**Background**

People who film small things on a table (products, food, models) want a slow, even camera move. A rail is long to carry and gives only a straight line. We want a small motorized camera dolly that runs on tables and smooth level floors, indoors or outdoors in dry weather. We expect to sell 10,000 a year.

**Goals**

- Carry a camera of up to 0.77 kg, with its centre of mass up to 30 mm above its base and 7 mm ahead of its screw.
- Let the camera pan freely and tilt 20° each way, and hold it there.
- Travel sideways to the lens: straight, round a subject in front of the lens at a radius down to 100 mm at the camera screw, and round a centre behind the camera at 500 mm or less.
- Change path in seconds without tools. The setting then holds against a torque of 0.1 N m.
- Run from 0.2 mm/s for time lapse to at least 15 mm/s.
- Lose no more than 1 mm at the ground on reversing.
- Run for 2 hours on a charge.
- Start and stop from the dolly and from an infrared remote.
- Come apart by hand to pack in a camera bag.

**Constraints**

- Camera screw 1/4"-20 UNC to ISO 1222, standing 4.5 mm above its seat.
- Charging from 5 V through a micro-USB B socket.
- Camera seat no more than 85 mm above the table, for low shots.
- No more than 120 mm long and 210 mm wide in any steering position, without the camera.
- No more than 500 g without the camera.
- Works cost of about 40 US dollars, for a shop price near 150.

**Design reasoning**

## What the camera asks for

The payload weighs 0.77 × 9.81 = 7.6 N. I put the ball that it turns on 17 mm under the seat, so its centre of mass is up to 47 mm above the ball. At 20° of forward tilt it lies 7 cos 20° + 47 sin 20° = 23 mm ahead, and the joint must hold 7.6 × 23 = 0.17 N m.

Rolling takes little. At 1.2 kg and a resistance of 2%, the dolly needs 0.24 N, or 9 N mm at a 36 mm wheel. Grip, tipping and smoothness will decide more than power.

## Three wheels, one of them driven

| Choice | Taken | Rejected, and why |
|---|---|---|
| Wheels | One driven behind, two steered in front | Four on a stiff frame: one lifts on an uneven table |
| Steering | By hand, held by friction | Servos: two more actuators and their wiring, against a 40 dollar cost. Detents: only fixed radii |
| Camera joint | Ball sunk in the housing | Ball head on the roof (65 mm up): 65 + 8 + 17 = 90 mm at the seat, over the limit |
| Motor | Geared stepper | DC motor: needs an encoder to creep at 0.2 mm/s |

A barrel 61 mm long and 60 mm wide holds motor, cell and board, with the drive wheel on its axis. The wheel's 36 mm radius leaves 3 mm under the lowest edge of the beam's cup. The seat comes to 36 + 21.5 + 17 = 74.5 mm.

The ball stands ahead of the motor, over the cell. Further back it would take the board's place, and its jaws would meet the motor. The price is a lightly loaded drive wheel, as the check shows.

## Arcs set by two arms

A cross beam carries an upright pivot 58 mm to each side and 8.5 mm ahead of the nose. Further back, the small wheels would let the dolly tip over with a tilted camera, as the check shows. The beam's far wing passes 2.5 mm under the clamp knob, whose top and sides stay free for the fingers. Each arm puts its wheel's axle 12 mm beyond the pivot. Moulded stops allow 45° forward and 10° back:

- At 45° forward all three axle lines meet 83 mm ahead of the nose, 96 mm from the camera screw.
- At 10° back they meet about 376 mm behind the screw.

Six disc springs on a shoulder screw press each joint with 92 N. With friction of 0.25 at radii of about 3.1 mm on the beam and 1.6 mm at the springs' inner edges, it holds 92 × 0.25 × 4.7 = 0.11 N m. The screw seats on its shoulder, so the fitter can't change the preload.

## From motor to ground

The stepper gives 0.06 N m at 14 rpm. A pinion of 18 teeth and a gear of 45, module 0.5, turn this into 0.06 × 2.5 × 0.95 = 0.14 N m at 34°/s, or 21 mm/s at the tyre. Rolling and the coupling's thrust ring together need about 0.031 N m.

Direct drive would be strong enough, but it would put all the gearbox's play on the wheel; the spur stage divides it by 2.5. It also brings the motor's body to within 5.75 mm of the barrel's axis, though its shaft is offset by 10 mm.

At the 0.2 N m peak the teeth carry 0.2 / 0.01125 = 18 N. With the gear slid to its inner limit, 3.3 mm of face is left and the nylon pinion sees 18 / (3.3 × 0.5 × 0.31) = 35 MPa. Moist PA6 yields near 45 MPa, so that is acceptable for a stall, not for constant duty; running at 0.031 N m gives about 5 MPa.

## A wheel that clips off without play

The beam comes off with one thumb screw. The drive wheel comes off by two finger catches. A plain splined shaft needs clearance, and 0.1 mm at 9 mm radius is 0.4 mm at the tyre. I use a toothed cone with a 5° taper instead, pushed into the wheel's socket by an 8 N spring. The same spring holds the wheel's hub against the catches.

The cone stops 1.2 mm short of the screw heads in the socket, so it always seats on its flanks. The spring costs about 8 N × 0.2 × 14 mm = 22 N mm of drag at the thrust ring.

## Holding the ball

Two jaws grip a 12 mm ball. An M4 screw turned with 0.1 N m pushes with 0.1 / (0.2 × 0.004) = 125 N. Acting straight on the ball at a poor friction of 0.1, that holds 2 × 125 × 0.1 × 6 = 0.15 N m, which is too little. A lever of 24.4 to 9.6 mm raises the force to about 280 N after friction, and the hold to 0.34 N m; at a friction of 0.18 it would be 0.6 N m. Frame, lever and thread are metal and close the force loop among themselves, so no plastic creeps under it.

## Pieces and how they are made

At 10,000 a year moulds pay, and they serve the cost aim. One arm moulding fits both sides when turned over.

| Pieces | Material | Process | What it asks of the shape |
|---|---|---|---|
| Shells, front cap, drive wheel, wheel discs and caps | PC-ABS | Injection moulding | 2 mm main walls, draft, shells parted at the axis |
| Beam, arms, wheel hub | PA6-GF30 | Injection moulding | Pockets from behind; slides for the pivots |
| Gear, catches, collar, thrust ring; pinion | Acetal; PA6 | Injection moulding | Gears filled from the middle |
| Motor bracket, clamp frame and lever, dog, cone, camera disc, knobs | Zinc | Die casting | Coupling teeth used as cast; fits reamed, threads tapped |
| Ball stem | Steel 11SMnPb30, nickel plated | Turning | Ball and thread on one axis |
| Output shaft | Stainless steel 303 | Turning, knurling | Knurled ends |
| Tyres | Silicone | Pressing | Plain bore, round tread |
| Button; window; top disc | ABS; PC; TPE | Injection moulding | Flanges behind the panel; soft bead |
| Springs | Stainless steel 304 | Coiling | Closed ends |
| Seat pad; cell tape | Rubber; foam | Die cutting | Flat |
| Control board | FR4 | Etching, placing | All parts on one side |

I buy the stepper, the sintered bronze bush, four 3 × 8 × 3 ball bearings, the cell, disc springs, inserts and screws.

## Power and leads

A 3.7 V, 1,000 mAh cell holds 3.7 Wh; at 1.7 W that is 2.2 hours. The board hangs under the roof, with the button and micro-USB socket at a side panel. Four leads run from the motor and three from the cell, all plugged in. None crosses a moving joint, and a fork in the shell holds the motor leads' slack.

## Assembly and service

1. Build the drive on its bracket, the clamp round its ball, and the cell onto the front cap.
2. Fit top disc, button, window, board, collar, clamp and cap into the upturned upper shell. Plug in the leads of cell and motor, then screw down the drive.
3. Close it with the lower shell and four screws. Every lead can be seen until then.
4. Add the clamp knob and camera disc, clip on the wheel module and screw on the beam.

The soft disc on top uncovers the programming pads. With the beam off, the lower shell comes away and opens the rest.

## Check against the brief

Tipping figures assume the dolly's own 430 g acting 40 mm behind the nose, which must be weighed.

| Target | Verdict |
|---|---|
| 0.77 kg carried | Stands level in every setting. Drive met by calculation: with the arms back the drive wheel carries 11.8 × 16 / 84 = 2.2 N. At a friction of 0.6 it grips with 1.3 N, while the small wheels need about 0.2 N at 2%. With pivots 14 mm further back it would carry only 0.3 N and grip with 0.2 N against 0.23, so it would slip. With the camera tilted 20° forward it carries only 11.8 × 5.5 / 84 = 0.8 N, which grips with about 0.5 N against 0.22; grip still to be tested in that tilt |
| Pan, and 20° tilt | Joint moves that far. Met by calculation at full payload: at 20° forward the common centre of mass lies (0.43 × 40 − 0.77 × 10) / 1.2 = 8 mm behind the nose, and the small wheels touch the table at 2 mm, even with arms back. With pivots 14 mm further back they would touch at 16 mm, and the dolly would tip over with its camera beyond about 7° with straight arms and 3° with arms back. The margin is small, so the dolly must be tested to stand with 0.77 kg tilted 20° forward, arms back |
| Camera held | 0.34 N m against 0.17; friction to be tested |
| Straight, and arcs of 100 and 500 mm | Arcs met as drawn: 96 and about 376 mm. The 96 is to be measured, as stops that end at 43° instead of 45° make it 101. Straight is set by eye, as the arms have no mark; arm and beam must get one, then to be tested |
| Path changed without tools, then holds 0.1 N m | Set by hand; holds 0.11 by calculation, to be tested. Below a friction of 0.23 it would miss, and would need stiffer disc springs |
| 0.2 to 15 mm/s | Top speed met on the straight, 21 mm/s. Missed on the tightest arc, where the camera screw makes 21 × 96 / 170 = 12 mm/s: the motor must reach about 18 rpm, with its torque there checked. Smooth creep to be tested |
| 1 mm on reversing | The mesh gives 0.1 × 36 / 11.25 = 0.3 mm; the motor's gearbox adds to it, to be tested |
| 2 hours | 2.2 by calculation with a new cell; to be tested. Faded to 80% it gives only 1.7, so lasting 2 hours takes about 1,150 mAh or less motor current |
| Button and remote | Button provided; the infrared receiver has its window, but isn't in the model yet. The remote itself is a separate item, and its range is to be tested, also in sunlight |
| Apart by hand | Met: two catches and one knob |
| Camera screw, micro-USB B | Screw stands 4.5 mm out as drawn, but the camera disc can be turned 4.4 mm lower; the stem needs a stop for it. The USB socket is still to be drawn behind its opening, and the plug's reach through the panel to be tested |
| Seat at 85 mm | Met, 74.5 |
| 120 × 210 mm | Width met, about 183 at 17° forward. Length 119.5 with arms fully forward; 0.5 mm is little for moulded parts and stops, so this is to be measured. The stops must end between 43.5° and 46° to keep both arc and length |
| 500 g | About 430 g, to be weighed |
| 40 dollars | Not costed, which must be done before moulds are ordered. One stock motor, hand steering, shared arms and moulded parts serve it |

The 3 mm of ground clearance also means that it can't cross a cable. Use outdoors isn't shown yet: the cell's temperature in the closed, dark housing under full sun has to be worked out.

design.py (build123d, millimetres) builds the pieces and their assembly, and ends with product, the parts list, where each made piece names the folder of its shop programs. Its other words: bodies: what moves as one, the first standing still; joins: how the copies of a body hold; joints: a tree, each at 0 in the pose drawn; after: joints that move first; holds_by: the pair that keeps a setting, or hand, or load; stops: copies that meet at the end of a range; couples: gears, screws, belts and cables; followers: pushed along until they touch; rolls: how it runs on the floor; springs: their two ends; cables: drawn only; order: each copy with the way it comes from, and how far; show: about six seconds of the product at work; comes_out: pulls right out; along: threaded on before the wire is fixed; prop: only held or worked on; limbs: a latch, tab or flap that bends as part of its piece; carries: the load of its use; yearly: how many are made in a year; spec: the ratings, loads, sizes and flows of such a product; drives: what moves each axis; tools: tool points with their payload. Part 1 of 3:

FILE: design.py
"""Three-wheeled motorized camera dolly: motor barrel, steered cross beam and clip-on drive wheel."""

import math
from functools import cache

from build123d import *


# Barrel: x runs from the nose to the drive wheel; its pieces have their origin on the axis at the nose
AXIS_Z = 36
BARREL_L, BARREL_HALF = 61, 30
WALL = 2
DRAFT = 0.7
SLOPE = math.tan(math.radians(DRAFT))
UPPER, LOWER, NEAR, FAR = 1, -1, -1, 1
SECTION = {UPPER: (29, 42, 11), LOWER: (27.5, 30, 12)}  # height, flank radius, corner radius
LEAN = 0.8  # the flanks' centres lie past the seam, for draft
FACE_R, NOSE_R, NOSE_X, TAIL_X = 23, 25.2, 7, 57
GROOVE, CREASE_Y = 0.7, 20  # depth of the seams round nose and tail; the line along each shoulder
TAIL_BORE_R = 23.5
ROOM_X = (3.8, 58.75)
FRONT_RIB_X, REAR_RIB_X, REAR_RIB_R = (6.1, 7.3), (54.6, 56.1), 25.1
PLATFORM_X, PLATFORM_HALF, PLATFORM_Z = 24, 14, 29.6
PANEL_X, PANEL_Y, PANEL_Z, PANEL_WALL = (14, 51.5), 22, 9.5, 1
CONTROL_Z = 18.5
BUTTON_X, BUTTON_SIZE, BUTTON_PROUD = 28, (8.6, 4.6), 0.8
BUTTON_FLANGE, BUTTON_PLAY, SWITCH_TRAVEL = (10.2, 6.4, 0.9), 0.2, 0.3
USB_X, USB_SLOT = 37.8, (8, 3)  # micro-USB B
LAMP_X, LAMP_D = (18.7, 43.5), (1.6, 1.2)
EYE_X, EYE_Z, EYE_D = 48.4, 14.3, 4.6
EYE_FLANGE = (3.1, 0.9)
RECESS_X, RECESS_Y, RECESS_Z = (13, 53), 23.5, -3
VENT_X, VENT_Z, VENT_LIP = (32, 42), (-7.1, -6), 1.2
LUG_X, LUG_Y, LUG_H = (30, 34, 45), 32.5, 4.3
PLUG_X, PLUG_D, PLUG_H, PLUG_HOLE = 41.3, 18.5, 1.5, 13
SHELL_SCREWS = [(17, -25.9), (48, -25.9), (30.5, 25.9), (43, 25.9)]
SHELL_SCREW_Z = -1.6
LIPS = [(32.5, NEAR, 20), (36.7, FAR, 6.4)]  # middle, flank, length
CAP_SCREWS, CAP_TAB_Z = [(8.2, flank * 22.2) for flank in (NEAR, FAR)], (2, 5.5)
BRACKET_SCREWS, BRACKET_TAB_Z = [(53.8, flank * 25.2) for flank in (NEAR, FAR)], (2, 4)
PILOT, SCREW_HOLE, HEAD_ROOM, BOSS_R = 1.7, 2.4, 4.5, 2.3  # for tapping screws 2.2
RIB_RADII = (11.7, 13.7, 15.7, 17.7, 19.7)
FIELD_R = 10.5
CAP_FLANGE_R, CAP_FLANGE_X, CAP_FLAT = 25, (4.1, 5.8), 24

# Camera ball and its clamp; the clamp's own x runs along its screw and its y along the lever
BALL_X, BALL_Z, BALL_R, NECK_R = 13, 21.5, 6, 1.8
BALL_FLAT = 5.2
COLLAR_R, COLLAR_TOP, COLLAR_MOUTH_R = 7.4, 8.8, 5.4
COLLAR_BORE_R, COLLAR_EARS = 4.6, 8.8
NECK_H, STUD_H, DISC_H = 10.8, 11.6, 12.6
SEAT_H, SEAT_R, SEAT_FLUTES = 17, 11.5, 24
PAD_D, PAD_BORE, PAD_T = 21, 8, 0.5
STUD_D, STUD_PITCH, STUD_OUT = 6.35, 1.27, 4.5  # 1/4"-20 UNC camera screw, ISO 1222
CLAMP_ANGLE, CLAMP_Y, CLAMP_Z = 15, 34, 3.2
CLAMP_SCREW_L, BEAM_SCREW_L = 16, 8
BLISTER_X, BLISTER_Y, BLISTER_TOP = (-12, 7.2), 40, 10.5
JAW_R, JAW_TOP, JAW_LOW, JAW_SEAT = 8.2, 25.7, 11.4, (3, 5.5)  # the seats touch the ball between these two x
FRAME_X, FRAME_FRONT, NUT_X, NUT_R = (-7.7, -1.2), 6.1, -10.2, 4
SPINE_T, SPINE_Y = 2, (4.6, 14, 19.2)  # on the frame's back: where it starts, falls off and runs out
FRAME_SCREWS, FRAME_SCREW_Z = [(-4.4, 16), (-1.2, -11.2), (3.3, -11.2)], (16.5, 21)
FULCRUM, FULCRUM_D, FULCRUM_L, LEVER_SWING = (-4.4, 9.6), 3, 12, 2.5  # ISO 2338 pin
LEVER_T, LEVER_END, TENON_HALF, TENON_Z, TENON_PLAY = 6, CLAMP_Y + 3, 3, (14, 18.6), 0.3
CLAMP_KNOB, BEAM_KNOB = (13.5, -0.8, 4.9), (12.6, -1.5, 6)  # diameter, from and to about the screw's head
KNOB_FLUTES, HEAD_AF, SCREW_POINT = 32, 7, 0.45

# Drive
MODULE, PINION_TEETH, GEAR_TEETH, BACKLASH = 0.5, 18, 45, 0.1
CENTRES = MODULE * (PINION_TEETH + GEAR_TEETH) / 2
GEAR_X, GEAR_W = 51.5, 4.8
MOTOR_ANGLE, PINION_PHASE = 39, 12.5  # its shaft lies this far round from straight down, toward the far side; a tooth stands in a gap
MOTOR_D, MOTOR_L, MOTOR_X, MOTOR_OFFSET, EAR_PITCH, EAR_T = 35, 26, 48.5, 10, 42, 1  # 35BYJ46
MOTOR_SHAFT_D, MOTOR_SHAFT_AF, MOTOR_SHAFT_L = 5, 3, 9.5
PINION_HUB_R, PINION_ROOM = 3.6, 1  # end room, for the scatter of the motor shaft's length and the pinion's gate scar
POCKET_R = PINION_HUB_R + 0.5
LEAD_BOX_W, LEAD_BOX_R, LEAD_BOX_X = 15, 20.5, (31, 45)
PLATE_X, PLATE_FLANGE_R, PLATE_FLANGE_X, PLATE_FLATS = 58.5, 26.6, 56.4, (-24.9, 26.2)
SPIGOT_R, SPIGOT_X, KEY_W = 18.8, 75, 3
BUSH, BUSH_FLANGE, BUSH_X, TUBE_R = (6.03, 10, 12), (14, 2), 57.5, 8  # bore, outside and length; ISO 2795
BUSH_END = BUSH_X + BUSH[2]
BUSH_SEAT, TUBE_END = BUSH[1] - 0.02, BUSH_END - BUSH_FLANGE[1]  # press fit
POST_THREAD, POST_DRILL = 6.5, 8  # M3
SHAFT_X, SHAFT_D, GEAR_SEAT_D = (50.5, 82), 6, 5.5
GEAR_GRIP, PINION_GRIP = 0.08, 0.05  # press fits, on the diameter
CONE_X, CONE_R, CONE_TEETH, CONE_ANGLE, CONE_CLEAR = (71.5, SHAFT_X[1]), (8.2, 10.2), 12, 5, 0.2  # roots and tips at its wide end
SHIM = (6.1, 12, 0.5)  # DIN 988
PRELOAD_D, PRELOAD_WIRE, PRELOAD_L, PRELOAD_FREE = 8.4, 0.7, 6, 11.5  # 8 N
PRELOAD_X = BUSH_END + SHIM[2]
CELL_SIZE, CELL_END, CELL_X, CELL_Y, CELL_Z = (10, 37, 30), 2, 10, -0.7, -19.8  # with the protection board in its near end
CELL_PLAY, CELL_SWELL, CELL_RIBS = 0.6, 1.1, (-2.5, 2.25, 7)
TAPE_SIZE, TAPE_R, TAPE_T = (28, 11), 1.5, 1
BOARD_Z, BOARD_T, BOARD_X, BOARD_Y = 19.9, 1.6, (16.5, 22.5, 53.5), (-19.3, -12, 20)
BOARD_SCREWS = [(31, -3), (49.5, 9.5)]
BOARD_PLAY, BOARD_RIBS = 0.05, [(21, NEAR), (46, NEAR), (36.7, FAR), (50, FAR)]
FORK_X, FORK_Y, FORK_Z = BOARD_RIBS[2][0], 22.3, (5, 12)
USB_EDGE = -19.9
SWITCH_Y, SWITCH_SIZE, PLUNGER_OUT = -17, (4.7, 3.5, 1.65), 1  # Panasonic EVQPUJ
MOTOR_SOCKET, CELL_SOCKET, PIN_PITCH = (38, 17), (25.5, -8.5), 1.25  # Molex PicoBlade
SOCKET_H, PLUG_OUT = 4.2, 5.7

# Drive wheel module
HUB_R, HUB_X, FLANGE_R, FLANGE_X = 21, 77, 27.5, 81.3
NOTCH_R, NOTCH_HALF = 24, 20
CATCH_ANGLE, CATCH_TRAVEL = 22, 2  # below level
CATCH_R, CATCH_W, CATCH_X, CATCH_CREASE_X = (20, 28), 12, (61.1, 68.5), 65
BARB_X, BARB_R, NOSE_LOW, RAMP_ANGLE, LIP_R, LATCH_GAP = 70.6, 24.1, 21.9, 25, 22.8, 0.3
FIN_W, FIN_R, FOOT_W, STEM_W, STEM_R = 4, (16, 18.5, 23), 7.4, 7.8, 11.5
FOOT_X, FOOT_T = GEAR_X + GEAR_W + PINION_ROOM + 0.3, 1.8  # behind the pinion's teeth, wherever they stand
FOOT_SEAT_X = FOOT_X + FOOT_T + 0.1
HOOK_R, HOOK, GUIDE_HALF = 13, 0.5, 6.2
BLOCK_X, BLOCK_R, BLOCK_W = 67.5, 26, 13
SPRING_X, SPRING_D, SPRING_WIRE, SPRING_SEAT, SPRING_TOP, SPRING_FREE = 64.8, 4, 0.4, 8.8, 23.5, 20
DRIVE_X, DRIVE_R, RIM_R, RIM_BORE_R, RIM_HALF = 86.5, 36, 33.5, 29.3, 5
TYRE_W, GROOVE_DEPTH = 5.5, 1.2
TYRE_STRETCH = (0.7, 0.4)  # on the radius of the large and the small tyre
DOG_R, DOG_FLANGE, DOG_FLOOR_X, DOG_PILOT = 12, (15.2, 1.5), 85, (8, 1.2)
WEB_X, WHEEL_SCREW_R, WHEEL_SCREWS = 87, 4.4, 3
HUB_BORE_R, HUB_STEP_X, HUB_END_X, THRUST_T = DOG_R + 0.4, 76.5, WEB_X - 0.4, 1

# Beam, arms and small wheels
CUP_X, CUP_FACE_R, CUP_CONE_X, CUP_R, CUP_NOTCH_R = (-2.2, 22), 24, 4.5, 33, 11
CUP_TOP, CUP_BOTTOM, KEEL_X = (-2.3, -5.5), -29.7, 19
CUP_SLOT_X, CUP_SLOT_Y, CUP_SLOT_Z = (10, 16), (17.9, 19.3), -25.6
BEAM_SEAT_X, BEAM_SCREW_Z, BEAM_BOSS_R, BEAM_BOSS_X = -0.8, -13.5, 8.1, 0.9
NOSE_HOLE_L = BEAM_SCREW_L + BEAM_KNOB[1] + 0.5  # the screw stays off its floor even with the beam taken off
WHEEL_R, WHEEL_RIM_R, WHEEL_T = 20, 18, 7.5
WING_Z, WING_H = WHEEL_R - AXIS_Z, 20
PIVOT_X, PIVOT_Y, KNUCKLE_R = -8.5, 58, 4.5  # ahead of the nose, so that the dolly stands with its camera tilted forward
PIN_D, PIN_L, PIN_HEAD, PIN_THREAD, PIN_INSERT = 3, 12, (6, 2), (2, 3.5), (2, 3, 3)  # shoulder screw M2
INSERT_WELL = 0.95  # room for the melt beyond the pivot's insert
TONGUE_H, TONGUE_GAP, STOP_R = 9.8, 0.3, 4.3
STACK = (3.2, 6, PIN_L - TONGUE_H)  # bore, outside and fitted height of six disc springs
STEER, STEER_FORWARD, STEER_BACK = 43, 45, 10
ARM_X, ARM_Y, ARM_END_H, AXLE_Y = (-4.8, 4.7), (2.8, 19), 18, 12
WHEEL_X = ARM_X[1] + 0.5 + WHEEL_T / 2
WHEEL_BEARING, SPACER = (3, 8, 3, 4.6), (3.1, 4.5, 1)  # bore, outside, width, inner ring
FLOAT = 0.15  # along an axle, so that no bearing is squeezed through its balls

BASE = (Align.CENTER, Align.CENTER, Align.MIN)
TOP = (Align.CENTER, Align.CENTER, Align.MAX)
CLAMP = Pos(BALL_X, 0, 0) * Rot(0, 0, -CLAMP_ANGLE)
RADIAL = {NEAR: Rot(90 + CATCH_ANGLE, 0, 0), FAR: Rot(-90 - CATCH_ANGLE, 0, 0)}  # z points out through a catch
MOTOR = Rot(MOTOR_ANGLE, 0, 0) * Pos(MOTOR_X, 0, MOTOR_OFFSET - CENTRES)
EARS = [MOTOR * Pos(0, flank * EAR_PITCH / 2, 0) for flank in (NEAR, FAR)]
POCKET = MOTOR * Pos(MOTOR_SHAFT_L + PINION_ROOM, 0, -MOTOR_OFFSET) * Rot(90 - CATCH_ANGLE - MOTOR_ANGLE, 0, 0)  # on the floor behind the pinion; y points to the far catch


def polar(radius, degrees):
    return Vector(radius, 0).rotate(Axis.Z, degrees)


def outline(plane, *corners):
    """A closed outline on a plane through corners (u, v), or (u, v, radius) where one is rounded."""
    with BuildSketch(plane) as sketch:
        Polygon(*[corner[:2] for corner in corners], align=None)
        for u, v, *radius in corners:
            if radius:
                fillet(sketch.vertices().sort_by_distance((u, v, 0))[0], *radius)
    return sketch.sketch


def oblong(plane, u, v, radius=0):
    """A rectangle on a plane that spans u and v."""
    with BuildSketch(plane) as sketch:
        with Locations((sum(u) / 2, sum(v) / 2)):
            size = abs(u[1] - u[0]), abs(v[1] - v[0])
            RectangleRounded(*size, radius) if radius else Rectangle(*size)
    return sketch.sketch


def disc(plane, u, v, radius):
    with BuildSketch(plane) as sketch:
        with Locations((u, v)):
            Circle(radius)
    return sketch.sketch


def cored(diameter, depth):
    """A cored hole along z with its draft; the diameter holds at half the depth."""
    change = depth / 2 * math.tan(math.radians(0.55))
    with BuildPart() as hole:
        Cone(diameter / 2 + change, diameter / 2 - change, depth, align=BASE)
    return hole.part


def flatted(plane, diameter, *flats):
    """A shaft's section with a flat above its centre, and one below if two are given."""
    with BuildSketch(plane) as sketch:
        Circle(diameter / 2)
        for side, flat in zip((1, -1), flats):
            with Locations((0, side * (flat + diameter / 2))):
                Rectangle(diameter, diameter, mode=Mode.SUBTRACT)
    return sketch.sketch


# ---------------------------------------------------------------- barrel

def section(side, x, inset=0, fullness=1, round_r=0):
    """Half of the barrel's section: flank arcs, corner arcs and a flat. Below fullness 1 it blends into a circle."""
    high, flank, corner = SECTION[side]
    flank_centre = Vector(BARREL_HALF - flank, -LEAN)
    meet = math.degrees(math.asin((high - corner + LEAN) / (flank - corner)))
    seam = math.degrees(math.asin(LEAN / (flank - inset)))
    corner_centre = flank_centre + polar(flank - corner, meet)
    points = [flank_centre + polar(flank - inset, angle) for angle in (seam, (seam + meet) / 2, meet)]
    points += [corner_centre + polar(corner - inset, angle) for angle in ((meet + 90) / 2, 90)] + [Vector(0, high - inset)]
    points = [p * (fullness + (1 - fullness) * round_r / p.length) for p in points]
    points = [(p.X, side * p.Y) for p in points] + [(-p.X, side * p.Y) for p in points[-2::-1]]
    with BuildSketch(Plane.YZ.offset(x)) as sketch:
        with BuildLine():
            for k in range(0, 10, 2):
                Line(points[k], points[k + 2]) if k == 4 and fullness == 1 else ThreePointArc(*points[k:k + 3])
            Line(points[-1], points[0])
        make_face()
    return sketch.sketch


def flank_recess(side, flank, x, y, z, corner):
    """A flat recess in a shell's flank: floor at y, ledge at z, open away from the seam."""
    plane = Plane((0, flank * y, z), x_dir=(1, 0, 0), z_dir=(0, flank, side * SLOPE))
    deep = -flank * side * BARREL_HALF
    spread = 2 * BARREL_HALF * SLOPE
    with BuildPart() as recess:
        extrude(outline(plane, (x[0], 0, corner), (x[1], 0, corner), (x[1] + spread, deep), (x[0] - spread, deep)), 15, dir=(0, flank, 0))
    return recess.part


def cross_rib(side, x, bore_r=0, half=40):
    """A drafted wall across a shell, which rises from its skin to a bore or to the seam."""
    root = 32 * math.tan(math.radians(0.5))
    with BuildPart() as rib:
        loft([oblong(Plane.XY, x, (-half, half)), oblong(Plane.XY.offset(side * 32), (x[0] - root, x[1] + root), (-half - 1, half + 1))])
        if bore_r:
            extrude(disc(Plane.YZ, 0, 0, bore_r), BARREL_L, mode=Mode.SUBTRACT)
    return rib.part


@cache
def barrel_half(side):
    """The outer body above or below the seam: bevel, nose, barrel and rounded tail."""
    step = 0.4
    with BuildPart() as body:
        loft([section(side, 0.2, 0, 0, FACE_R + 0.7), section(side, 1.3, 0, 0, NOSE_R)], ruled=True)
        loft([section(side, 1.3, 0, 0, NOSE_R), section(side, 4, step, 0.6, NOSE_R), section(side, NOSE_X, step)])
        loft([section(side, NOSE_X, step), section(side, NOSE_X + 0.2, GROOVE), section(side, NOSE_X + 0.5, GROOVE), section(side, NOSE_X + 0.8),
              section(side, TAIL_X), section(side, TAIL_X + 0.3, GROOVE), section(side, TAIL_X + 0.6, GROOVE), section(side, TAIL_X + 0.8, step)], ruled=True)
        loft([section(side, TAIL_X + 0.8, step), section(side, 59.5, 1.2), section(side, 60.6, 3)])
        loft([section(side, 60.6, 3), section(side, BARREL_L, 0, 0, TAIL_BORE_R - 0.3)], ruled=True)
    return body.part


def barrel_room(side):
    """The room in a shell, between the lips that trap the front cap and the motor bracket"""
    front, rear = ROOM_X
    lean = 30 * math.tan(math.radians(0.5))
    with BuildPart() as room:
        loft([section(side, front - 0.1, WALL + 0.4, 0.58, FACE_R + 0.4), section(side, NOSE_X + 0.9, WALL),
              section(side, TAIL_X, WALL), section(side, rear + 0.2, WALL + 0.35)], ruled=True)
        extrude(outline(Plane.XZ, (front - lean, -side * 30), (rear + lean, -side * 30), (rear - lean, side * 30), (front + lean, side * 30)), 40, both=True, mode=Mode.INTERSECT)
    return room.part


def shoulder_crease(flank):
    """The fine line along the upper shell's shoulder."""
    high, radius, corner = SECTION[UPPER]
    centre = BARREL_HALF - radius + math.sqrt((radius - corner) ** 2 - (high - corner + LEAN) ** 2)
    y, z = CREASE_Y - 0.3, high - corner + math.sqrt(corner ** 2 - (CREASE_Y - centre) ** 2) - 0.2
    with BuildPart() as crease:
        extrude(outline(Plane.YZ.offset(NOSE_X + 0.4), (flank * y, z), (flank * (y + 1.5), z - 0.1), (flank * (y - 0.1), z + 1.5)), TAIL_X - NOSE_X, dir=(1, 0, 0))
    return crease.part


def end_bores():
    with BuildPart() as bores:
        extrude(disc(Plane.YZ.offset(-1), 0, 0, FACE_R + 0.15), 5.5)
        extrude(disc(Plane.YZ.offset(BARREL_L + 1), 0, 0, TAIL_BORE_R), -4)
    return bores.part


def blister(side, height, edge):
    """The housing of the clamp's far end, on the far flank."""
    with BuildPart() as body:
        extrude(oblong(Plane(CLAMP), BLISTER_X, (22, BLISTER_Y), 2), height, dir=(0, 0, side), taper=1)
        fillet(body.faces().sort_by(Axis.Z)[-1 if side == UPPER else 0].edges(), edge)
    return body.part


def panel_openings(reach=PANEL_Y + 1):
    """Button, USB, lamp and receiver openings through the control panel."""
    inside = PANEL_Y - PANEL_WALL - 0.5
    with BuildPart() as openings:
        with BuildSketch(Plane.XZ.offset(inside)):
            with Locations((BUTTON_X, CONTROL_Z)):
                SlotOverall(BUTTON_SIZE[0] + 0.5, BUTTON_SIZE[1] + 0.5)
            with Locations((USB_X, CONTROL_Z)):
                socket = Rectangle(*USB_SLOT)
            chamfer(vertices().filter_by(lambda v: abs(v.X - USB_X) <= socket.width / 2 + 0.01).group_by(Axis.Y)[-1], 0.9)
            for x, d in zip(LAMP_X, LAMP_D):
                with Locations((x, CONTROL_Z + 0.3)):
                    Circle(d / 2)
            with Locations((EYE_X, EYE_Z)):
                Circle(EYE_D / 2)
        extrude(amount=reach - inside)
    return openings.part


def clamp_chamber():
    """The plan of the room in the blister, round the clamp's nut and the lever's end"""
    front, nut, rear = FRAME_X[0] - 0.4, NUT_X - 0.3, BLISTER_X[1] - 1.6
    inner, outer = CLAMP_Y - NUT_R - 0.5, CLAMP_Y + NUT_R + 0.4
    return outline(Plane(CLAMP), (front, 20), (rear + 1.8, 20), (rear + 1.8, inner - 3), (rear, inner + 2), (rear, outer, 0.6), (nut, outer, 0.6), (nut, inner, 0.4), (front, inner))


def board_rib(x, flank):
    """A rib that the board's edge runs in against, and that takes the push and pull of the USB plug"""
    edge, low = abs(BOARD_Y[0 if flank == NEAR else 2]) + BOARD_PLAY, BOARD_Z - 1.2
    corners = [(edge + 0.55, low), (edge, low + 0.9), (edge, 30), (32, 30)]
    if x == FORK_X:  # it runs on down as a fork for the motor's leads
        (mouth, end), near, far = FORK_Z, FORK_Y - 0.5, FORK_Y + 0.5
        corners += [(32, mouth), (far + 0.5, mouth), (far + 0.07, mouth + 0.7), (far, end), (near, end), (near - 0.07, mouth + 0.7), (near - 0.3, mouth), (edge + 0.7, mouth)]
    else:
        corners += [(32, low)]
    with BuildPart() as rib:
        add(cross_rib(UPPER, (x - 0.5, x + 0.5)))
        extrude(outline(Plane.YZ.offset(x), *[(flank * y, z) for y, z in corners]), 2, both=True, mode=Mode.INTERSECT)
    return rib.part


def flank_bosses():
    """Place and height of the screw seats along the upper shell's flanks"""
    return [(x, y, z) for screws, z in ((SHELL_SCREWS, 0), (CAP_SCREWS, CAP_TAB_Z[1]), (BRACKET_SCREWS, BRACKET_TAB_Z[1])) for x, y in screws]


def roof_bosses():
    """The screw seats under the roof, for the board and the clamp's frame"""
    return [Pos(x, y, BOARD_Z + BOARD_T) for x, y in BOARD_SCREWS] + [CLAMP * Pos(x, y, FRAME_SCREW_Z[1]) for x, y in FRAME_SCREWS]


@cache
def upper_room():
    """All that is hollow under the upper shell"""
    low = CAP_TAB_Z[1]
    with BuildPart() as front_rib:
        add(cross_rib(UPPER, FRONT_RIB_X, FACE_R + 0.15))
        extrude(outline(Plane.YZ, (-40, -1), (40, -1), (40, low), (19, low), (16, 33), (-16, 33), (-19, low), (-40, low)), 10, dir=(1, 0, 0), mode=Mode.SUBTRACT)
    with BuildPart() as room:
        add(barrel_room(UPPER))
        add(flank_recess(UPPER, NEAR, (PANEL_X[0] - WALL, PANEL_X[1] + WALL), PANEL_Y - PANEL_WALL, PANEL_Z - WALL, 3 + WALL), mode=Mode.SUBTRACT)
        add([front_rib.part, cross_rib(UPPER, REAR_RIB_X, REAR_RIB_R, 16)], mode=Mode.SUBTRACT)
        add([board_rib(x, flank) for x, flank in BOARD_RIBS], mode=Mode.SUBTRACT)
        for x, y, z in flank_bosses():
            extrude(oblong(Plane.XY.offset(z), (x - 2.05, x + 2.05), (y - math.copysign(2.05, y), y + math.copysign(9, y)), 2), 20, taper=-0.55, mode=Mode.SUBTRACT)
        *singles, first, second = roof_bosses()
        with Locations(*singles):
            Cone(BOSS_R, BOSS_R + 0.1, 8, align=BASE, mode=Mode.SUBTRACT)
        twin = (second.position - first.position).length
        extrude(oblong(Plane(first), (-BOSS_R, twin + BOSS_R), (0.1 - BOSS_R, BOSS_R - 0.1), 2), 8, taper=-DRAFT, mode=Mode.SUBTRACT)
        # the clamp's chamber and its screw's way in
        extrude(clamp_chamber(), BLISTER_TOP - WALL, taper=0.5)
        extrude(outline(Plane(CLAMP * Location(Plane.YZ.offset(BLISTER_X[0] - 1))), (CLAMP_Y - 2.35, 0), (CLAMP_Y + 2.35, 0),
                        (CLAMP_Y + 2.25, BLISTER_TOP - WALL - 0.5, 1.5), (CLAMP_Y - 2.25, BLISTER_TOP - WALL - 0.5, 1.5)), 3)
    return room.part


def make_upper_shell():
    roof = SECTION[UPPER][0]
    with BuildPart() as platform:
        extrude(oblong(Plane.XY.offset(roof - 3), (NOSE_X + 0.8, PLATFORM_X), (-PLATFORM_HALF, PLATFORM_HALF), 3.5), PLATFORM_Z - roof + 3, taper=3)
        fillet(platform.faces().sort_by(Axis.Z)[-1].edges(), 0.5)
    with BuildPart() as lug:
        extrude(outline(Plane.XY, (LUG_X[0] - 1.5, 1.5 - BARREL_HALF), (LUG_X[1], -LUG_Y), (LUG_X[2], -LUG_Y), (LUG_X[2], 1.5 - BARREL_HALF)), LUG_H, dir=(0, 0, 1), taper=2)
        fillet(lug.faces().sort_by(Axis.Z)[-1].edges(), 0.5)
    with BuildPart() as shell:
        add([barrel_half(UPPER), platform.part, lug.part, blister(UPPER, BLISTER_TOP, 1.8)])
        add(flank_recess(UPPER, NEAR, PANEL_X, PANEL_Y, PANEL_Z, 3), mode=Mode.SUBTRACT)
        add([upper_room(), end_bores(), panel_openings(), shoulder_crease(NEAR), shoulder_crease(FAR)], mode=Mode.SUBTRACT)
        with Locations((BALL_X, 0, JAW_TOP - 0.3)):
            Cylinder(COLLAR_R + 0.1, 8, align=BASE, mode=Mode.SUBTRACT)
        with Locations((PLUG_X, 0, roof - WALL - 1)):
            Cylinder(PLUG_HOLE / 2, 5, align=BASE, mode=Mode.SUBTRACT)
        # pilot holes
        for x, y, z in flank_bosses():
            with Locations((x, y, z)):
                add(cored(PILOT, 5.4 if z else 7.6), mode=Mode.SUBTRACT)
        with Locations(*roof_bosses()):
            add(cored(PILOT, 5.6), mode=Mode.SUBTRACT)
    return shell.part


@cache
def lower_room():
    """All that is hollow in the lower shell"""
    wall_x = CELL_X + CELL_SIZE[0] + CELL_SWELL
    half, floor = CELL_SIZE[1] / 2 + CELL_PLAY, CELL_Z - 0.3
    with BuildPart() as cradle:
        add([cross_rib(LOWER, (wall_x, wall_x + 1)), cross_rib(LOWER, (CELL_X + 3.5, CELL_X + 4.6))])
        Box(60, 80, 12, mode=Mode.SUBTRACT)
    bay = [(half, floor, 1), (half + 0.2, -7), (half + 1.2, -6), (half + 1.2, -5)]
    with BuildPart() as room:
        add(barrel_room(LOWER))
        for flank in (NEAR, FAR):
            add(flank_recess(LOWER, flank, (RECESS_X[0] - WALL, RECESS_X[1] + WALL), RECESS_Y - WALL, RECESS_Z + WALL, 1 + WALL), mode=Mode.SUBTRACT)
        add([cross_rib(LOWER, FRONT_RIB_X, FACE_R + 0.15), cross_rib(LOWER, REAR_RIB_X, REAR_RIB_R), cradle.part], mode=Mode.SUBTRACT)
        extrude(outline(Plane.YZ.offset(CELL_X - 0.4), *[(CELL_Y + y, *rest) for y, *rest in bay], *[(CELL_Y - y, *rest) for y, *rest in bay[::-1]]), CELL_SIZE[0] + 1.2, dir=(1, 0, 0))
        with Locations(*SHELL_SCREWS):
            Cylinder(3.3, 2, align=TOP, mode=Mode.SUBTRACT)
        extrude(clamp_chamber(), CLAMP_Z - NUT_R - 0.3)
    return room.part


def make_lower_shell():
    with BuildPart() as shell:
        add(barrel_half(LOWER))
        for flank in (NEAR, FAR):
            add(flank_recess(LOWER, flank, RECESS_X, RECESS_Y, RECESS_Z, 2), mode=Mode.SUBTRACT)
        add(blister(LOWER, -RECESS_Z - 0.2, 1))
        add([lower_room(), end_bores()], mode=Mode.SUBTRACT)
        # the slot in the near recess, with its lip
        extrude(oblong(Plane.XZ.offset(RECESS_Y - 0.5), (VENT_X[0] - 1, VENT_X[1] + 1), (VENT_Z[0] - VENT_LIP, VENT_Z[0])), 0.5 + VENT_LIP)
        extrude(oblong(Plane.XZ.offset(RECESS_Y + 0.5), VENT_X, VENT_Z), -WALL - 1, mode=Mode.SUBTRACT)
        # lips that locate the upper shell, and a tongue that shuts the clamp screw's way
        for x, flank, length in LIPS:
            extrude(oblong(Plane.XY.offset(-1.5), (x - length / 2, x + length / 2), (flank * 26.5, flank * 27.8)), 3, taper=2)
        extrude(oblong(Plane(CLAMP).offset(-0.5), (BLISTER_X[0] + 0.2, NUT_X - 0.4), (CLAMP_Y - 2.1, CLAMP_Y + 2.1)), CLAMP_Z - 1.8)
        with Locations(*[(x, y, SHELL_SCREW_Z) for x, y in SHELL_SCREWS]):
            Cylinder(HEAD_ROOM / 2, 2.5, align=TOP, mode=Mode.SUBTRACT)
            Cylinder(SCREW_HOLE / 2, 3, align=BASE, mode=Mode.SUBTRACT)
    return shell.part


def rib_grooves(x, radii):
    """Sections of the grooves between the concentric ribs of a face at x."""
    return [outline(Plane.XY, (x - 0.1, r - 0.62), (x + 0.5, r - 0.25), (x + 0.5, r + 0.25), (x - 0.1, r + 0.62)) for r in radii]


def beam_boss(x, more=0):
    """The section of the beam's boss, flat on top behind the knob"""
    return flatted(Plane((x, 0, BEAM_SCREW_Z), (0, 1, 0), (1, 0, 0)), 2 * (BEAM_BOSS_R + more), BEAM_KNOB[0] / 2 + more)


def make_front_cap():
    front, rear = CAP_FLANGE_X
    with BuildPart() as cap:
        revolve(outline(Plane.XY, (0.4, 0), (0.4, FIELD_R - 0.3), (0, FIELD_R), (0, FACE_R - 0.1, 0.3), (front, FACE_R), (front, CAP_FLANGE_R - 0.04),
                        (rear, CAP_FLANGE_R), (rear, FACE_R - 1.7), (2.2, FACE_R - 1.8, 0.8), (2.2, 0)), Axis.X)
        for groove in rib_grooves(0, RIB_RADII):
            revolve(groove, Axis.X, mode=Mode.SUBTRACT)
        # pocket for the beam's boss, and the insert's boss behind it
        extrude(beam_boss(1.5, 1.25), BEAM_BOSS_X + 0.7, taper=1)
        extrude(disc(Plane.YZ.offset(BEAM_BOSS_X + 1), 0, BEAM_SCREW_Z, 4.4), NOSE_HOLE_L, taper=1)
        extrude(beam_boss(-0.1, 0.15), BEAM_BOSS_X + 0.1, taper=1, mode=Mode.SUBTRACT)
        extrude(disc(Plane.YZ.offset(BEAM_BOSS_X), 0, BEAM_SCREW_Z, 2.5), NOSE_HOLE_L, taper=0.52, mode=Mode.SUBTRACT)
        extrude(oblong(Plane.YZ.offset(10), (-30, 30), (-CAP_FLAT - 0.08, CAP_FLAT + 0.08)), -11, taper=1, mode=Mode.INTERSECT)
        # ribs that the cell is stuck to, and two tabs that are screwed to the upper shell
        for z in CELL_RIBS:
            extrude(oblong(Plane.YZ.offset(2), (-TAPE_SIZE[0] / 2, TAPE_SIZE[0] / 2), (z - 0.75, z + 0.75)), CELL_X - TAPE_T - 2, taper=0.55)
        for x, y in CAP_SCREWS:
            extrude(oblong(Plane.YZ.offset(2), (y - math.copysign(2.2, y), y), CAP_TAB_Z), rear - 2)
            extrude(outline(Plane.XY.offset(CAP_TAB_Z[0]), (rear, y - 2.2), (x + 2.2, y - 2.15, 2), (x + 2.2, y + 2.15, 2), (rear, y + 2.2)), CAP_TAB_Z[1] - CAP_TAB_Z[0], dir=(0, 0, 1))
            extrude(disc(Plane.XY, x, y, SCREW_HOLE / 2), CAP_TAB_Z[1], mode=Mode.SUBTRACT)
    return cap.part


def make_top_disc():
    """A soft plug over the board's programming pads."""
    stem = PLUG_HOLE / 2
    with BuildPart() as plug:
        revolve(outline(Plane.XZ, (0, PLUG_H), (PLUG_D / 2, PLUG_H, 0.6), (PLUG_D / 2, 0), (stem, 0), (stem, -WALL), (stem + 0.4, -WALL - 0.3),
                        (stem - 0.3, -WALL - 1.5), (stem - 1.4, -WALL - 1.5), (stem - 1.6, 0), (0, 0)), Axis.Z)
    return plug.part


def make_button():
    """Its flange lies on z = 0, against the inside of the panel."""
    with BuildPart() as button:
        with BuildSketch():
            SlotOverall(*BUTTON_SIZE)
        extrude(amount=PANEL_WALL + BUTTON_PROUD)
        fillet(button.faces().sort_by(Axis.Z)[-1].edges(), 0.5)
        with BuildSketch():
            SlotOverall(*BUTTON_FLANGE[:2])
        extrude(amount=-BUTTON_FLANGE[2])
    return button.part


def make_window():
    """The domed infrared window."""
    r, top, (flange, back) = EYE_D / 2 - 0.1, PANEL_WALL + 1, EYE_FLANGE
    with BuildPart() as window:
        revolve(outline(Plane.XZ, (0, top), (r, top, 1.9), (r, 0), (flange, 0), (flange, -back), (1.3, -back), (1.2, top - 1.2, 0.9), (0, top - 1.2)), Axis.Z)
    return window.part


# ---------------------------------------------------------------- camera ball

def stem_profile():
    """Corners (r, height above the ball's centre) of the stem from the ball upward."""
    tip = SEAT_H + STUD_OUT
    return [(NECK_R, NECK_H), (STUD_D / 2, STUD_H), (STUD_D / 2, tip - 0.5), (STUD_D / 2 - 0.8, tip), (0, tip)]


def make_ball_stem():
    with BuildPart() as stem:
        Sphere(BALL_R)
        split(bisect_by=Plane.XY.offset(-BALL_FLAT))
        revolve(outline(Plane.XZ, (0, 0), (NECK_R, 0), *stem_profile()), Axis.Z)
        fillet(stem.edges().filter_by(GeomType.CIRCLE).filter_by(lambda e: abs(e.radius - NECK_R) < 0.01), 1)
    return stem.part


def make_ball_collar():
    """The ring round the stem; it stands on the clamp's frame, with two ears under the shell's roof."""
    low, roof = JAW_TOP - BALL_Z, SECTION[UPPER][0] - WALL - BALL_Z
    with BuildPart() as collar:
        revolve(outline(Plane.XZ, (0, low), (COLLAR_R, low), (COLLAR_R - 0.06, COLLAR_TOP, 0.6), (0, COLLAR_TOP)), Axis.Z)
        extrude(oblong(Plane.XY.offset(low), (-3, 3), (-COLLAR_EARS, COLLAR_EARS), 1), roof - low)
        with Locations((0, 0, low)):
            Cone(COLLAR_BORE_R, COLLAR_MOUTH_R, COLLAR_TOP - low, align=BASE, mode=Mode.SUBTRACT)
    return collar.part


def jaw_hollow(way):
    """The hollow of the jaw on one side of the ball: a spherical ring, relieved toward the jaw's face and open at its pole"""
    inner, middle, outer = [(way * x, math.sqrt(BALL_R ** 2 - x ** 2)) for x in (JAW_SEAT[0], sum(JAW_SEAT) / 2, JAW_SEAT[1])]
    with BuildPart() as hollow:
        with BuildSketch(Plane.XY.offset(BALL_Z)):
            with BuildLine():
                Polyline(outer, (way * 9, outer[1] + 0.15), (way * 9, 0), (0, 0), (0, BALL_R + 0.35), (way * 1.2, BALL_R + 0.25), (inner[0] - way * 0.3, inner[1] + 0.4), inner)
                ThreePointArc(inner, middle, outer)
            make_face()
        revolve(axis=Axis((0, 0, BALL_Z), (1, 0, 0)))
    return hollow.part


def frame_screw_holes():
    with BuildPart() as holes:
        with Locations(*[(x, y, FRAME_SCREW_Z[0]) for x, y in FRAME_SCREWS]):
            Cone(SCREW_HOLE / 2 + 0.08, SCREW_HOLE / 2 - 0.05, 5, align=BASE)
        with Locations((*FRAME_SCREWS[0], FRAME_SCREW_Z[0])):
            Cone(HEAD_ROOM / 2 + 0.15, HEAD_ROOM / 2 - 0.05, 6, align=TOP)
    return holes.part


def make_clamp_frame():
    """The fixed jaw, with the lever's fulcrum and the clamp screw's nut in one piece, so that none of the clamp's force goes through the shell"""
    (front, face), (seat, pad), (x, y) = FRAME_X, FRAME_SCREW_Z, FULCRUM
    end, step = FRAME_SCREWS[1][1] - 2.4, FRAME_SCREWS[0][1] - BOSS_R - 0.4
    low, high, tip = CLAMP_Z - NUT_R, CLAMP_Z + NUT_R, CLAMP_Y + NUT_R
    plane = Plane.YZ.offset(face)
    with BuildPart() as frame:
        extrude(outline(plane, (end, seat, 0.5), (end, pad, 0.5), (-JAW_R, pad, 0.5), (-JAW_R, JAW_TOP, 2), (step, JAW_TOP, 2), (step, pad, 0.5), (19.7, pad, 1),
                        (22.8, 16, 8), (25.7, 8, 1.5), (tip, high, 3), (tip, low, 3), (CLAMP_Y - NUT_R, low, 3), (21.5, 3.5, 6), (19.3, JAW_LOW, 1), (4, JAW_LOW, 6),
                        (-6, BALL_Z - JAW_R, 4), (-JAW_R - 0.5, seat, 0.5)), face - front, dir=(-1, 0, 0), taper=DRAFT)
        extrude(disc(Plane.YZ.offset(front), CLAMP_Y, CLAMP_Z, NUT_R - 0.2), NUT_X - front, taper=2)
        extrude(oblong(plane, (end, -JAW_R - 0.6), FRAME_SCREW_Z, 0.5), FRAME_SCREWS[2][0] + BOSS_R - face, taper=DRAFT)
        # the spine backs the fulcrum and the screw's counterbore, and shuts the tenon's pocket
        loft([oblong(Plane.YZ.offset(front - depth), (SPINE_Y[0] + inset, reach), (JAW_LOW + inset, pad - inset), 0.5)
              for depth, inset, reach in ((0, 0.1, SPINE_Y[2]), (SPINE_T, 0.2, SPINE_Y[1]))])
        split(bisect_by=Plane(CLAMP.inverse() * Location(Plane.YZ.offset(FRAME_FRONT))))
        with BuildPart(mode=Mode.SUBTRACT) as pocket:
            extrude(oblong(plane, (y - TENON_HALF - TENON_PLAY, y + TENON_HALF + TENON_PLAY), (TENON_Z[0] - 0.2, TENON_Z[1] + 0.2), 1.1), front - TENON_PLAY - face, taper=1)
            fillet(pocket.faces().sort_by(Axis.X)[0].edges(), TENON_PLAY)
        add([jaw_hollow(-1), frame_screw_holes()], mode=Mode.SUBTRACT)
        extrude(disc(Plane.XY, x, y, FULCRUM_D / 2 - 0.01), JAW_TOP, mode=Mode.SUBTRACT)
        extrude(disc(plane, CLAMP_Y, CLAMP_Z, 2), NUT_X - face, mode=Mode.SUBTRACT)  # M4
    return frame.part


def make_clamp_lever():
    """The moving jaw, drawn tight. The clamp screw's tip pushes its long end, and every further turn gives more grip:
    0.1 N m at the knob is 125 N at the tip and 280 N on the ball, which then holds 0.34 N m at a poor friction of 0.1"""
    (x, y), top = FULCRUM, JAW_TOP - 0.2
    with BuildPart() as lever:
        extrude(outline(Plane.YZ, (-JAW_R, top, 2), (6.5, top, 4), (12.5, BOARD_Z - 0.5, 3), (22.6, BOARD_Z - 0.5, 3), (26.4, 11.2, 8), (27.4, 7.6, 1.5), (LEVER_END, 6.6, 2),
                        (LEVER_END, 0, 2), (24.5, 1, 4), (20.2, JAW_LOW, 1), (4, JAW_LOW, 6), (-5, BALL_Z - JAW_R, 4), (-JAW_R, 17, 3)), LEVER_T, dir=(1, 0, 0), taper=1)
        extrude(outline(Plane.XY.offset(-1), (LEVER_T, 22), (LEVER_T - 2.6, LEVER_END + 1), (LEVER_T + 1, LEVER_END + 1), (LEVER_T + 1, 22)), JAW_TOP, dir=(0, 0, 1), mode=Mode.SUBTRACT)
        extrude(oblong(Plane.YZ.offset(LEVER_T), (-6, 6), (17, top - 0.2), 2), 1.3, taper=10)  # a pad behind the seat
        extrude(oblong(Plane.YZ, (y - TENON_HALF, y + TENON_HALF), TENON_Z, 1), FRAME_X[0], taper=1)
        add(jaw_hollow(1), mode=Mode.SUBTRACT)
        extrude(disc(Plane.XY, x, y, FULCRUM_D / 2 + 0.025), JAW_TOP, mode=Mode.SUBTRACT)
    return lever.part


def make_camera_disc():
    """A thin lock nut on the stud, which is run up against the camera."""
    top = SEAT_H - PAD_T - DISC_H
    with BuildPart() as seat:
        revolve(outline(Plane.XZ, (STUD_D / 2, 0), (4.2, 0), (4.4, 0.4), (SEAT_R, top - 1.5), (SEAT_R, top), (STUD_D / 2, top)), Axis.Z)
        with PolarLocations(SEAT_R + 0.3, SEAT_FLUTES, 180 / SEAT_FLUTES):
            Cylinder(0.7, 2 * top + 1, mode=Mode.SUBTRACT)
    return seat.part


def make_seat_pad():
    with BuildPart() as pad:
        Cylinder(PAD_D / 2, PAD_T, align=BASE)
        Cylinder(PAD_BORE / 2, PAD_T, align=BASE, mode=Mode.SUBTRACT)
    return pad.part


def knob(diameter, low, high, dish):
    """A finely fluted knob, cast over the head of a hexagon screw, with a shallow dish in its face."""
    r = diameter / 2
    with BuildPart() as body:
        with BuildSketch(Plane.XY.offset(low)):
            Polygon(*[polar(r - (0.3 if k % 3 == 2 else 0), 120 * k / KNOB_FLUTES) for k in range(3 * KNOB_FLUTES)], align=None)
        extrude(amount=high - low, taper=1.1)
        revolve(outline(Plane.XZ, (r - 0.7, high), (r + 0.3, high), (r + 0.3, high - 1)), Axis.Z, mode=Mode.SUBTRACT)
        extrude(disc(Plane.XY.offset(high), 0, 0, dish), -0.25, taper=30, mode=Mode.SUBTRACT)
        add(make_hex_screw(CLAMP_SCREW_L), mode=Mode.SUBTRACT)
    return body.part


def make_clamp_knob():
    return knob(*CLAMP_KNOB, dish=5.2)


def make_beam_knob():
    return knob(*BEAM_KNOB, dish=0.7)


# ---------------------------------------------------------------- drive

def make_motor_bracket():
    """The barrel's rear plate: motor posts inside; the bush's tube, catch guides and the hub's spigot outside"""
    bore, front, end = BUSH_SEAT / 2, BUSH_X, TUBE_END
    lip = TAIL_BORE_R - 0.15
    with BuildPart() as bracket:
        revolve(outline(Plane.XY, (front, bore), (front, TUBE_R), (PLATE_X - 0.2, TUBE_R), (PLATE_X - 0.2, 21.4, 0.5), (PLATE_FLANGE_X, 21.6),
                        (PLATE_FLANGE_X, PLATE_FLANGE_R), (PLATE_X - 0.1, PLATE_FLANGE_R), (PLATE_X - 0.1, lip), (BARREL_L, lip),
                        (BARREL_L, SPIGOT_R), (SPIGOT_X - 0.7, SPIGOT_R - 0.14), (SPIGOT_X, SPIGOT_R - 0.7), (SPIGOT_X, SPIGOT_R - 1.7),
                        (BARREL_L, SPIGOT_R - 2, 0.5), (BARREL_L, TUBE_R + 0.1, 0.5), (end, TUBE_R), (end, bore + 0.4), (end - 0.4, bore)), Axis.X)
        for ear in EARS:
            with Locations(ear * Rot(0, 90, 0)):
                Cone(2.8, 3.1, PLATE_X - MOTOR_X - 0.1, align=BASE)
                Cylinder(1.5, POST_THREAD, align=BASE, mode=Mode.SUBTRACT)
                Cylinder(1.25, POST_DRILL, align=BASE, mode=Mode.SUBTRACT)
        for angle in (-40, 40, 180):
            extrude(oblong(Plane(Rot(angle, 0, 0) * Location(Plane.YZ)).offset(BARREL_L - 0.5), (-1, 1), (TUBE_R - 1, SPIGOT_R - 1)), end - BARREL_L + 0.5, taper=2)
        for radial in RADIAL.values():
            plane = Plane(radial * Location(Plane.YZ))
            back = plane.offset(BARREL_L - 0.5)
            # cheeks, with the ledges that the catch's hooks snap under, and the spring's seat
            for side in (1, -1):
                cheek = [(GUIDE_HALF, 17), (GUIDE_HALF, HOOK_R), (GUIDE_HALF + 0.8, HOOK_R), (GUIDE_HALF + 0.8, 7.5), (5, 4.5), (7, 2), (GUIDE_HALF + 2.2, 5), (GUIDE_HALF + 2.2, 16)]
                extrude(outline(back, *[(side * y, r) for y, r in cheek]), end - BARREL_L + 0.5, dir=(1, 0, 0), taper=0.5)
            extrude(oblong(back, (-3.7, 3.7), (TUBE_R - 2, STEM_R - CATCH_TRAVEL)), end - BARREL_L + 0.5, taper=0.5)
            extrude(oblong(plane.offset(SPRING_X - SPRING_D / 2 - 0.2), (-2.2, 2.2), (SPRING_SEAT, TUBE_R + 4)), 8, taper=-0.5, mode=Mode.SUBTRACT)
            # ways for the catch's button, fin and foot
            floor = FIN_R[0] - CATCH_TRAVEL - 0.3
            extrude(oblong(plane.offset(BARREL_L), (-GUIDE_HALF, GUIDE_HALF), (HOOK_R + 1, 22)), SPIGOT_X - BARREL_L, taper=-0.5, mode=Mode.SUBTRACT)
            extrude(oblong(plane.offset(PLATE_X - 1), (-FIN_W / 2 - 0.15, FIN_W / 2 + 0.15), (floor, 30)), 4, mode=Mode.SUBTRACT)
            extrude(oblong(plane.offset(FOOT_SEAT_X), (-FOOT_W / 2 - 0.2, FOOT_W / 2 + 0.2), (floor, 30)), -4, taper=-3, mode=Mode.SUBTRACT)
        # pocket for the motor shaft's end and the pinion's hub; it runs out into the way of the far catch's foot
        pocket = oblong(Plane(POCKET * Location(Plane.YZ)), (-POCKET_R, 2 * POCKET_R), (-POCKET_R, POCKET_R), PINION_HUB_R)
        extrude(pocket, -PINION_ROOM, taper=-10, mode=Mode.SUBTRACT)
        extrude(oblong(Plane.YZ.offset(BARREL_L + 2), (-KEY_W / 2 - 0.15, KEY_W / 2 + 0.15), (15, 20)), SPIGOT_X - BARREL_L, taper=-DRAFT, mode=Mode.SUBTRACT)
        extrude(oblong(Plane.YZ, (-30, 30), PLATE_FLATS), 80, mode=Mode.INTERSECT)
        # two tabs that are screwed to the upper shell
        for x, y in BRACKET_SCREWS:
            extrude(oblong(Plane.YZ.offset(PLATE_X - 0.1), (y - 2.05, y + 2.05), BRACKET_TAB_Z), x - BOSS_R - PLATE_X, taper=0.5)
            extrude(disc(Plane.XY, x, y, SCREW_HOLE / 2), BRACKET_TAB_Z[1], mode=Mode.SUBTRACT)
    return bracket.part


def teeth_outline(teeth):
    """An involute spur gear's section, with a tooth on +x."""
    pitch = MODULE * teeth / 2
    base, tip, root = pitch * math.cos(math.radians(20)), pitch + MODULE, pitch - 1.25 * MODULE

    def involute(r):
        angle = math.acos(min(base / r, 1))
        return math.tan(angle) - angle

    def half(r):
        return math.degrees((math.pi * MODULE - BACKLASH) / (4 * pitch) + involute(pitch) - involute(r))

    start = max(base, root)
    with BuildSketch() as sketch:
        with BuildLine():
            for middle in (360 * k / teeth for k in range(teeth)):
                for side in (-1, 1):
                    ThreePointArc(*[polar(r, middle + side * half(r)) for r in (start, pitch, tip)])
                    if root < base:
                        Line(polar(root, middle + side * half(base)), polar(base, middle + side * half(base)))
                Line(polar(tip, middle - half(tip)), polar(tip, middle + half(tip)))
                Line(polar(root, middle + half(start)), polar(root, middle + 360 / teeth - half(start)))
        make_face()
    return sketch.sketch


def make_pinion():
    """Tough unfilled nylon, pressed onto the motor's two flats. Its hub faces a pocket in the bracket's plate, whose floor keeps it on the shaft"""
    length, flat = MOTOR_X + MOTOR_SHAFT_L - GEAR_X, MOTOR_SHAFT_AF / 2 - PINION_GRIP / 3
    with BuildPart() as pinion:
        extrude(teeth_outline(PINION_TEETH), GEAR_W)
        Cylinder(PINION_HUB_R, length, align=BASE)
        extrude(flatted(Plane.XY, MOTOR_SHAFT_D - PINION_GRIP, flat, flat), length, mode=Mode.SUBTRACT)
        chamfer(pinion.faces().sort_by(Axis.Z)[0].inner_wires()[0].edges(), 0.3)
    return pinion.part


def make_gear():
    """Pressed onto the output shaft's knurl, up to its shoulder. With the wheel module off, it stops the shaft against the bush"""
    with BuildPart() as gear:
        extrude(teeth_outline(GEAR_TEETH), GEAR_W)
        for face, floor in ((0, 1.5), (GEAR_W, GEAR_W - 1.5)):
            revolve(outline(Plane.XZ, (4.8, face), (9, face), (8.8, floor), (5, floor)), Axis.Z, mode=Mode.SUBTRACT)
        Cylinder((GEAR_SEAT_D - GEAR_GRIP) / 2, GEAR_W, align=BASE, mode=Mode.SUBTRACT)
        with Locations((0, 0, GEAR_W)):
            Cone(GEAR_SEAT_D / 2 - 0.1, GEAR_SEAT_D / 2 + 0.1, 0.4, align=TOP, mode=Mode.SUBTRACT)
    return gear.part


def shaft_profile():
    """Corners (r, x) of the output shaft: the knurled gear seat, and the journal, on whose knurled end the cone is cast."""
    (front, tip), seat, shoulder = SHAFT_X, GEAR_SEAT_D / 2, GEAR_X + GEAR_W
    return [(seat - 0.5, front), (seat, front + 0.5), (seat, shoulder), (SHAFT_D / 2, shoulder), (SHAFT_D / 2, tip)]


def make_output_shaft():
    """It turns in its bush and slides in it, 1.2 outward and 1.5 inward, so that its spring keeps the cone seated in the dog"""
    with BuildPart() as shaft:
        revolve(outline(Plane.XY, (SHAFT_X[0], 0), *[(x, r) for r, x in shaft_profile()], (SHAFT_X[1], 0)), Axis.X)
    return shaft.part


def cone_radius(radius, x):
    """What a radius at the coupling's wide end has shrunk to at x."""
    return radius * (1 - (x - CONE_X[0]) * math.tan(math.radians(CONE_ANGLE)) / CONE_R[1])


def serration(end):
    """The coupling's tapered teeth, up to x = end. The cone and the dog share their flanks, so that they meet without play"""
    def star(x):
        return outline(Plane.YZ.offset(x), *[(*tuple(polar(cone_radius(CONE_R[k % 2], x), 180 * k / CONE_TEETH))[:2], 0.35) for k in range(2 * CONE_TEETH)])

    with BuildPart() as teeth:
        loft([star(CONE_X[0]), star(end)], ruled=True)
    return teeth.part

def make_output_cone():
    """Cast round the output shaft's end; it centres, carries and turns the drive wheel.
    It ends short of the wheel screws' heads by the shaft's outward travel, so that it always seats on its flanks"""
    (front, end), tip = CONE_X, CONE_R[1] - CONE_CLEAR
    with BuildPart() as cone:
        add(serration(end))
        revolve(outline(Plane.XY, (front, 0), (front, tip), (end - 1.5, cone_radius(tip, end - 1.5)), (end, cone_radius(CONE_R[0], end) - 0.3), (end, 0)), Axis.X, mode=Mode.INTERSECT)
        extrude(disc(Plane.YZ.offset(front), 0, 0, PRELOAD_D / 2 + 0.5), PRELOAD_X + PRELOAD_L - front, taper=3, mode=Mode.SUBTRACT)
        add(make_output_shaft(), mode=Mode.SUBTRACT)
    return cone.part


def make_shaft_spring():
    with BuildPart() as spring:
        Cylinder(PRELOAD_D / 2, PRELOAD_L, align=BASE)
        Cylinder(PRELOAD_D / 2 - PRELOAD_WIRE, PRELOAD_L, align=BASE, mode=Mode.SUBTRACT)
    return spring.part


def board_corners():
    """The board's outline as it lies in the barrel, with a tab over the USB socket."""
    (tongue, front, rear), (near, step, far) = BOARD_X, BOARD_Y
    return [(tongue, near), (USB_X - 4.7, near), (USB_X - 4.2, USB_EDGE), (USB_X + 4.2, USB_EDGE), (USB_X + 4.7, near), (rear, near),
            (rear, far), (front, far), (front, step + 1.5), (front - 1.5, step), (tongue, step)]


def make_board():
    """It hangs from the roof with its parts downward. Its near and far edges lie between ribs of the shell"""
    with BuildPart() as board:
        extrude(outline(Plane.XY, *[(x, -y) for x, y in board_corners()]), BOARD_T, dir=(0, 0, 1))
        with Locations(*[(x, -y) for x, y in BOARD_SCREWS]):
            Cylinder(1.35, BOARD_T, align=BASE, mode=Mode.SUBTRACT)
    return board.part


def make_cell_tape():
    with BuildPart() as tape:
        with BuildSketch():
            RectangleRounded(*TAPE_SIZE, TAPE_R)
        extrude(amount=TAPE_T)
    return tape.part


# ---------------------------------------------------------------- drive wheel module

def button_outline(plane, more=0):
    """The catch's button, round toward the wheel."""
    half = CATCH_W / 2 + more
    with BuildSketch(plane) as sketch:
        with BuildLine():
            centre = CATCH_X[1] - CATCH_W / 2
            Polyline((centre, half), (CATCH_X[0] - more, half), (CATCH_X[0] - more, -half), (centre, -half))
            ThreePointArc((centre, -half), (centre + half, 0), (centre, half))
        make_face()
    return sketch.sketch


def make_catch():
    """z points out from the barrel's axis. Stem and foot run on the two faces of the bracket's plate, two hooks keep it in the bracket,
    and the barb catches behind the hub's lip."""
    (low, top), (foot, beak, fin_top), (face, rear) = CATCH_R, FIN_R, CATCH_X
    front, crest = FOOT_X, BARB_X + 0.6
    tip = crest + (BARB_R - NOSE_LOW) / math.tan(math.radians(RAMP_ANGLE))
    with BuildPart() as catch:
        extrude(button_outline(Plane.XY.offset(low)), top - low, taper=0.5)
        fillet(catch.faces().sort_by(Axis.Z)[-1].edges(), 0.8)
        extrude(outline(Plane.XZ, (face - 1, top - 0.2), (CATCH_CREASE_X, top - 0.6), (rear - 1, top + 0.05), (face - 1, top + 0.05)), CATCH_W, both=True, mode=Mode.SUBTRACT)
        with BuildPart():  # fin, foot and barb
            extrude(oblong(Plane.XY.offset(foot), (front, tip), (-FIN_W / 2, FIN_W / 2)), top - foot, taper=0.5)
            extrude(oblong(Plane.XY.offset(foot), (front, front + FOOT_T), (-FOOT_W / 2, FOOT_W / 2)), 6, taper=0.5)
            extrude(outline(Plane.XZ, (front, foot), (SPRING_X + 2, foot), (SPRING_X + 2, beak), (tip, beak), (tip, NOSE_LOW), (crest, BARB_R), (BARB_X, BARB_R), (BARB_X, LIP_R - 0.2),
                            (face + 1, LIP_R - 0.2), (face + 1, fin_top), (front, fin_top)), CATCH_W, both=True, mode=Mode.INTERSECT)
        with BuildPart():  # stem
            extrude(button_outline(Plane.XY.offset(low)), STEM_R - low, taper=0.5)
            extrude(oblong(Plane.XY.offset(low), (front, tip), (-STEM_W / 2, STEM_W / 2)), STEM_R - low, taper=0.5, mode=Mode.INTERSECT)
        # hooks
        inner, outer, barb = STEM_W / 2 + 1, CATCH_W / 2, GUIDE_HALF + HOOK
        hook = [(inner, low), (inner + 0.1, STEM_R), (outer - 0.1, STEM_R), (barb, HOOK_R - 0.3), (barb, HOOK_R), (outer + 0.07, HOOK_R), (outer, low)]
        for side in (1, -1):
            extrude(outline(Plane.YZ.offset(face + 0.1), *[(side * y, r) for y, r in hook]), 2, dir=(1, 0, 0))
        with Locations((SPRING_X, 0, STEM_R)):
            Cone(SPRING_D / 2 + 0.28, SPRING_D / 2 + 0.15, SPRING_TOP - STEM_R, align=BASE, mode=Mode.SUBTRACT)
    return catch.part


def make_catch_spring():
    with BuildPart() as spring:
        Cylinder(SPRING_D / 2, SPRING_TOP - SPRING_SEAT, align=BASE)
        Cylinder(SPRING_D / 2 - SPRING_WIRE, SPRING_TOP, align=BASE, mode=Mode.SUBTRACT)
    return spring.part


def latch_tunnel(radial):
    """The room for a barb behind the hub's lip, open to the rear"""
    with BuildPart() as tunnel:
        extrude(oblong(Plane(radial * Location(Plane.YZ)).offset(BARB_X), (-3.5, 3.5), (FIN_R[1] - 0.5, BARB_R + 0.25)), 12, taper=-0.55)
    return tunnel.part
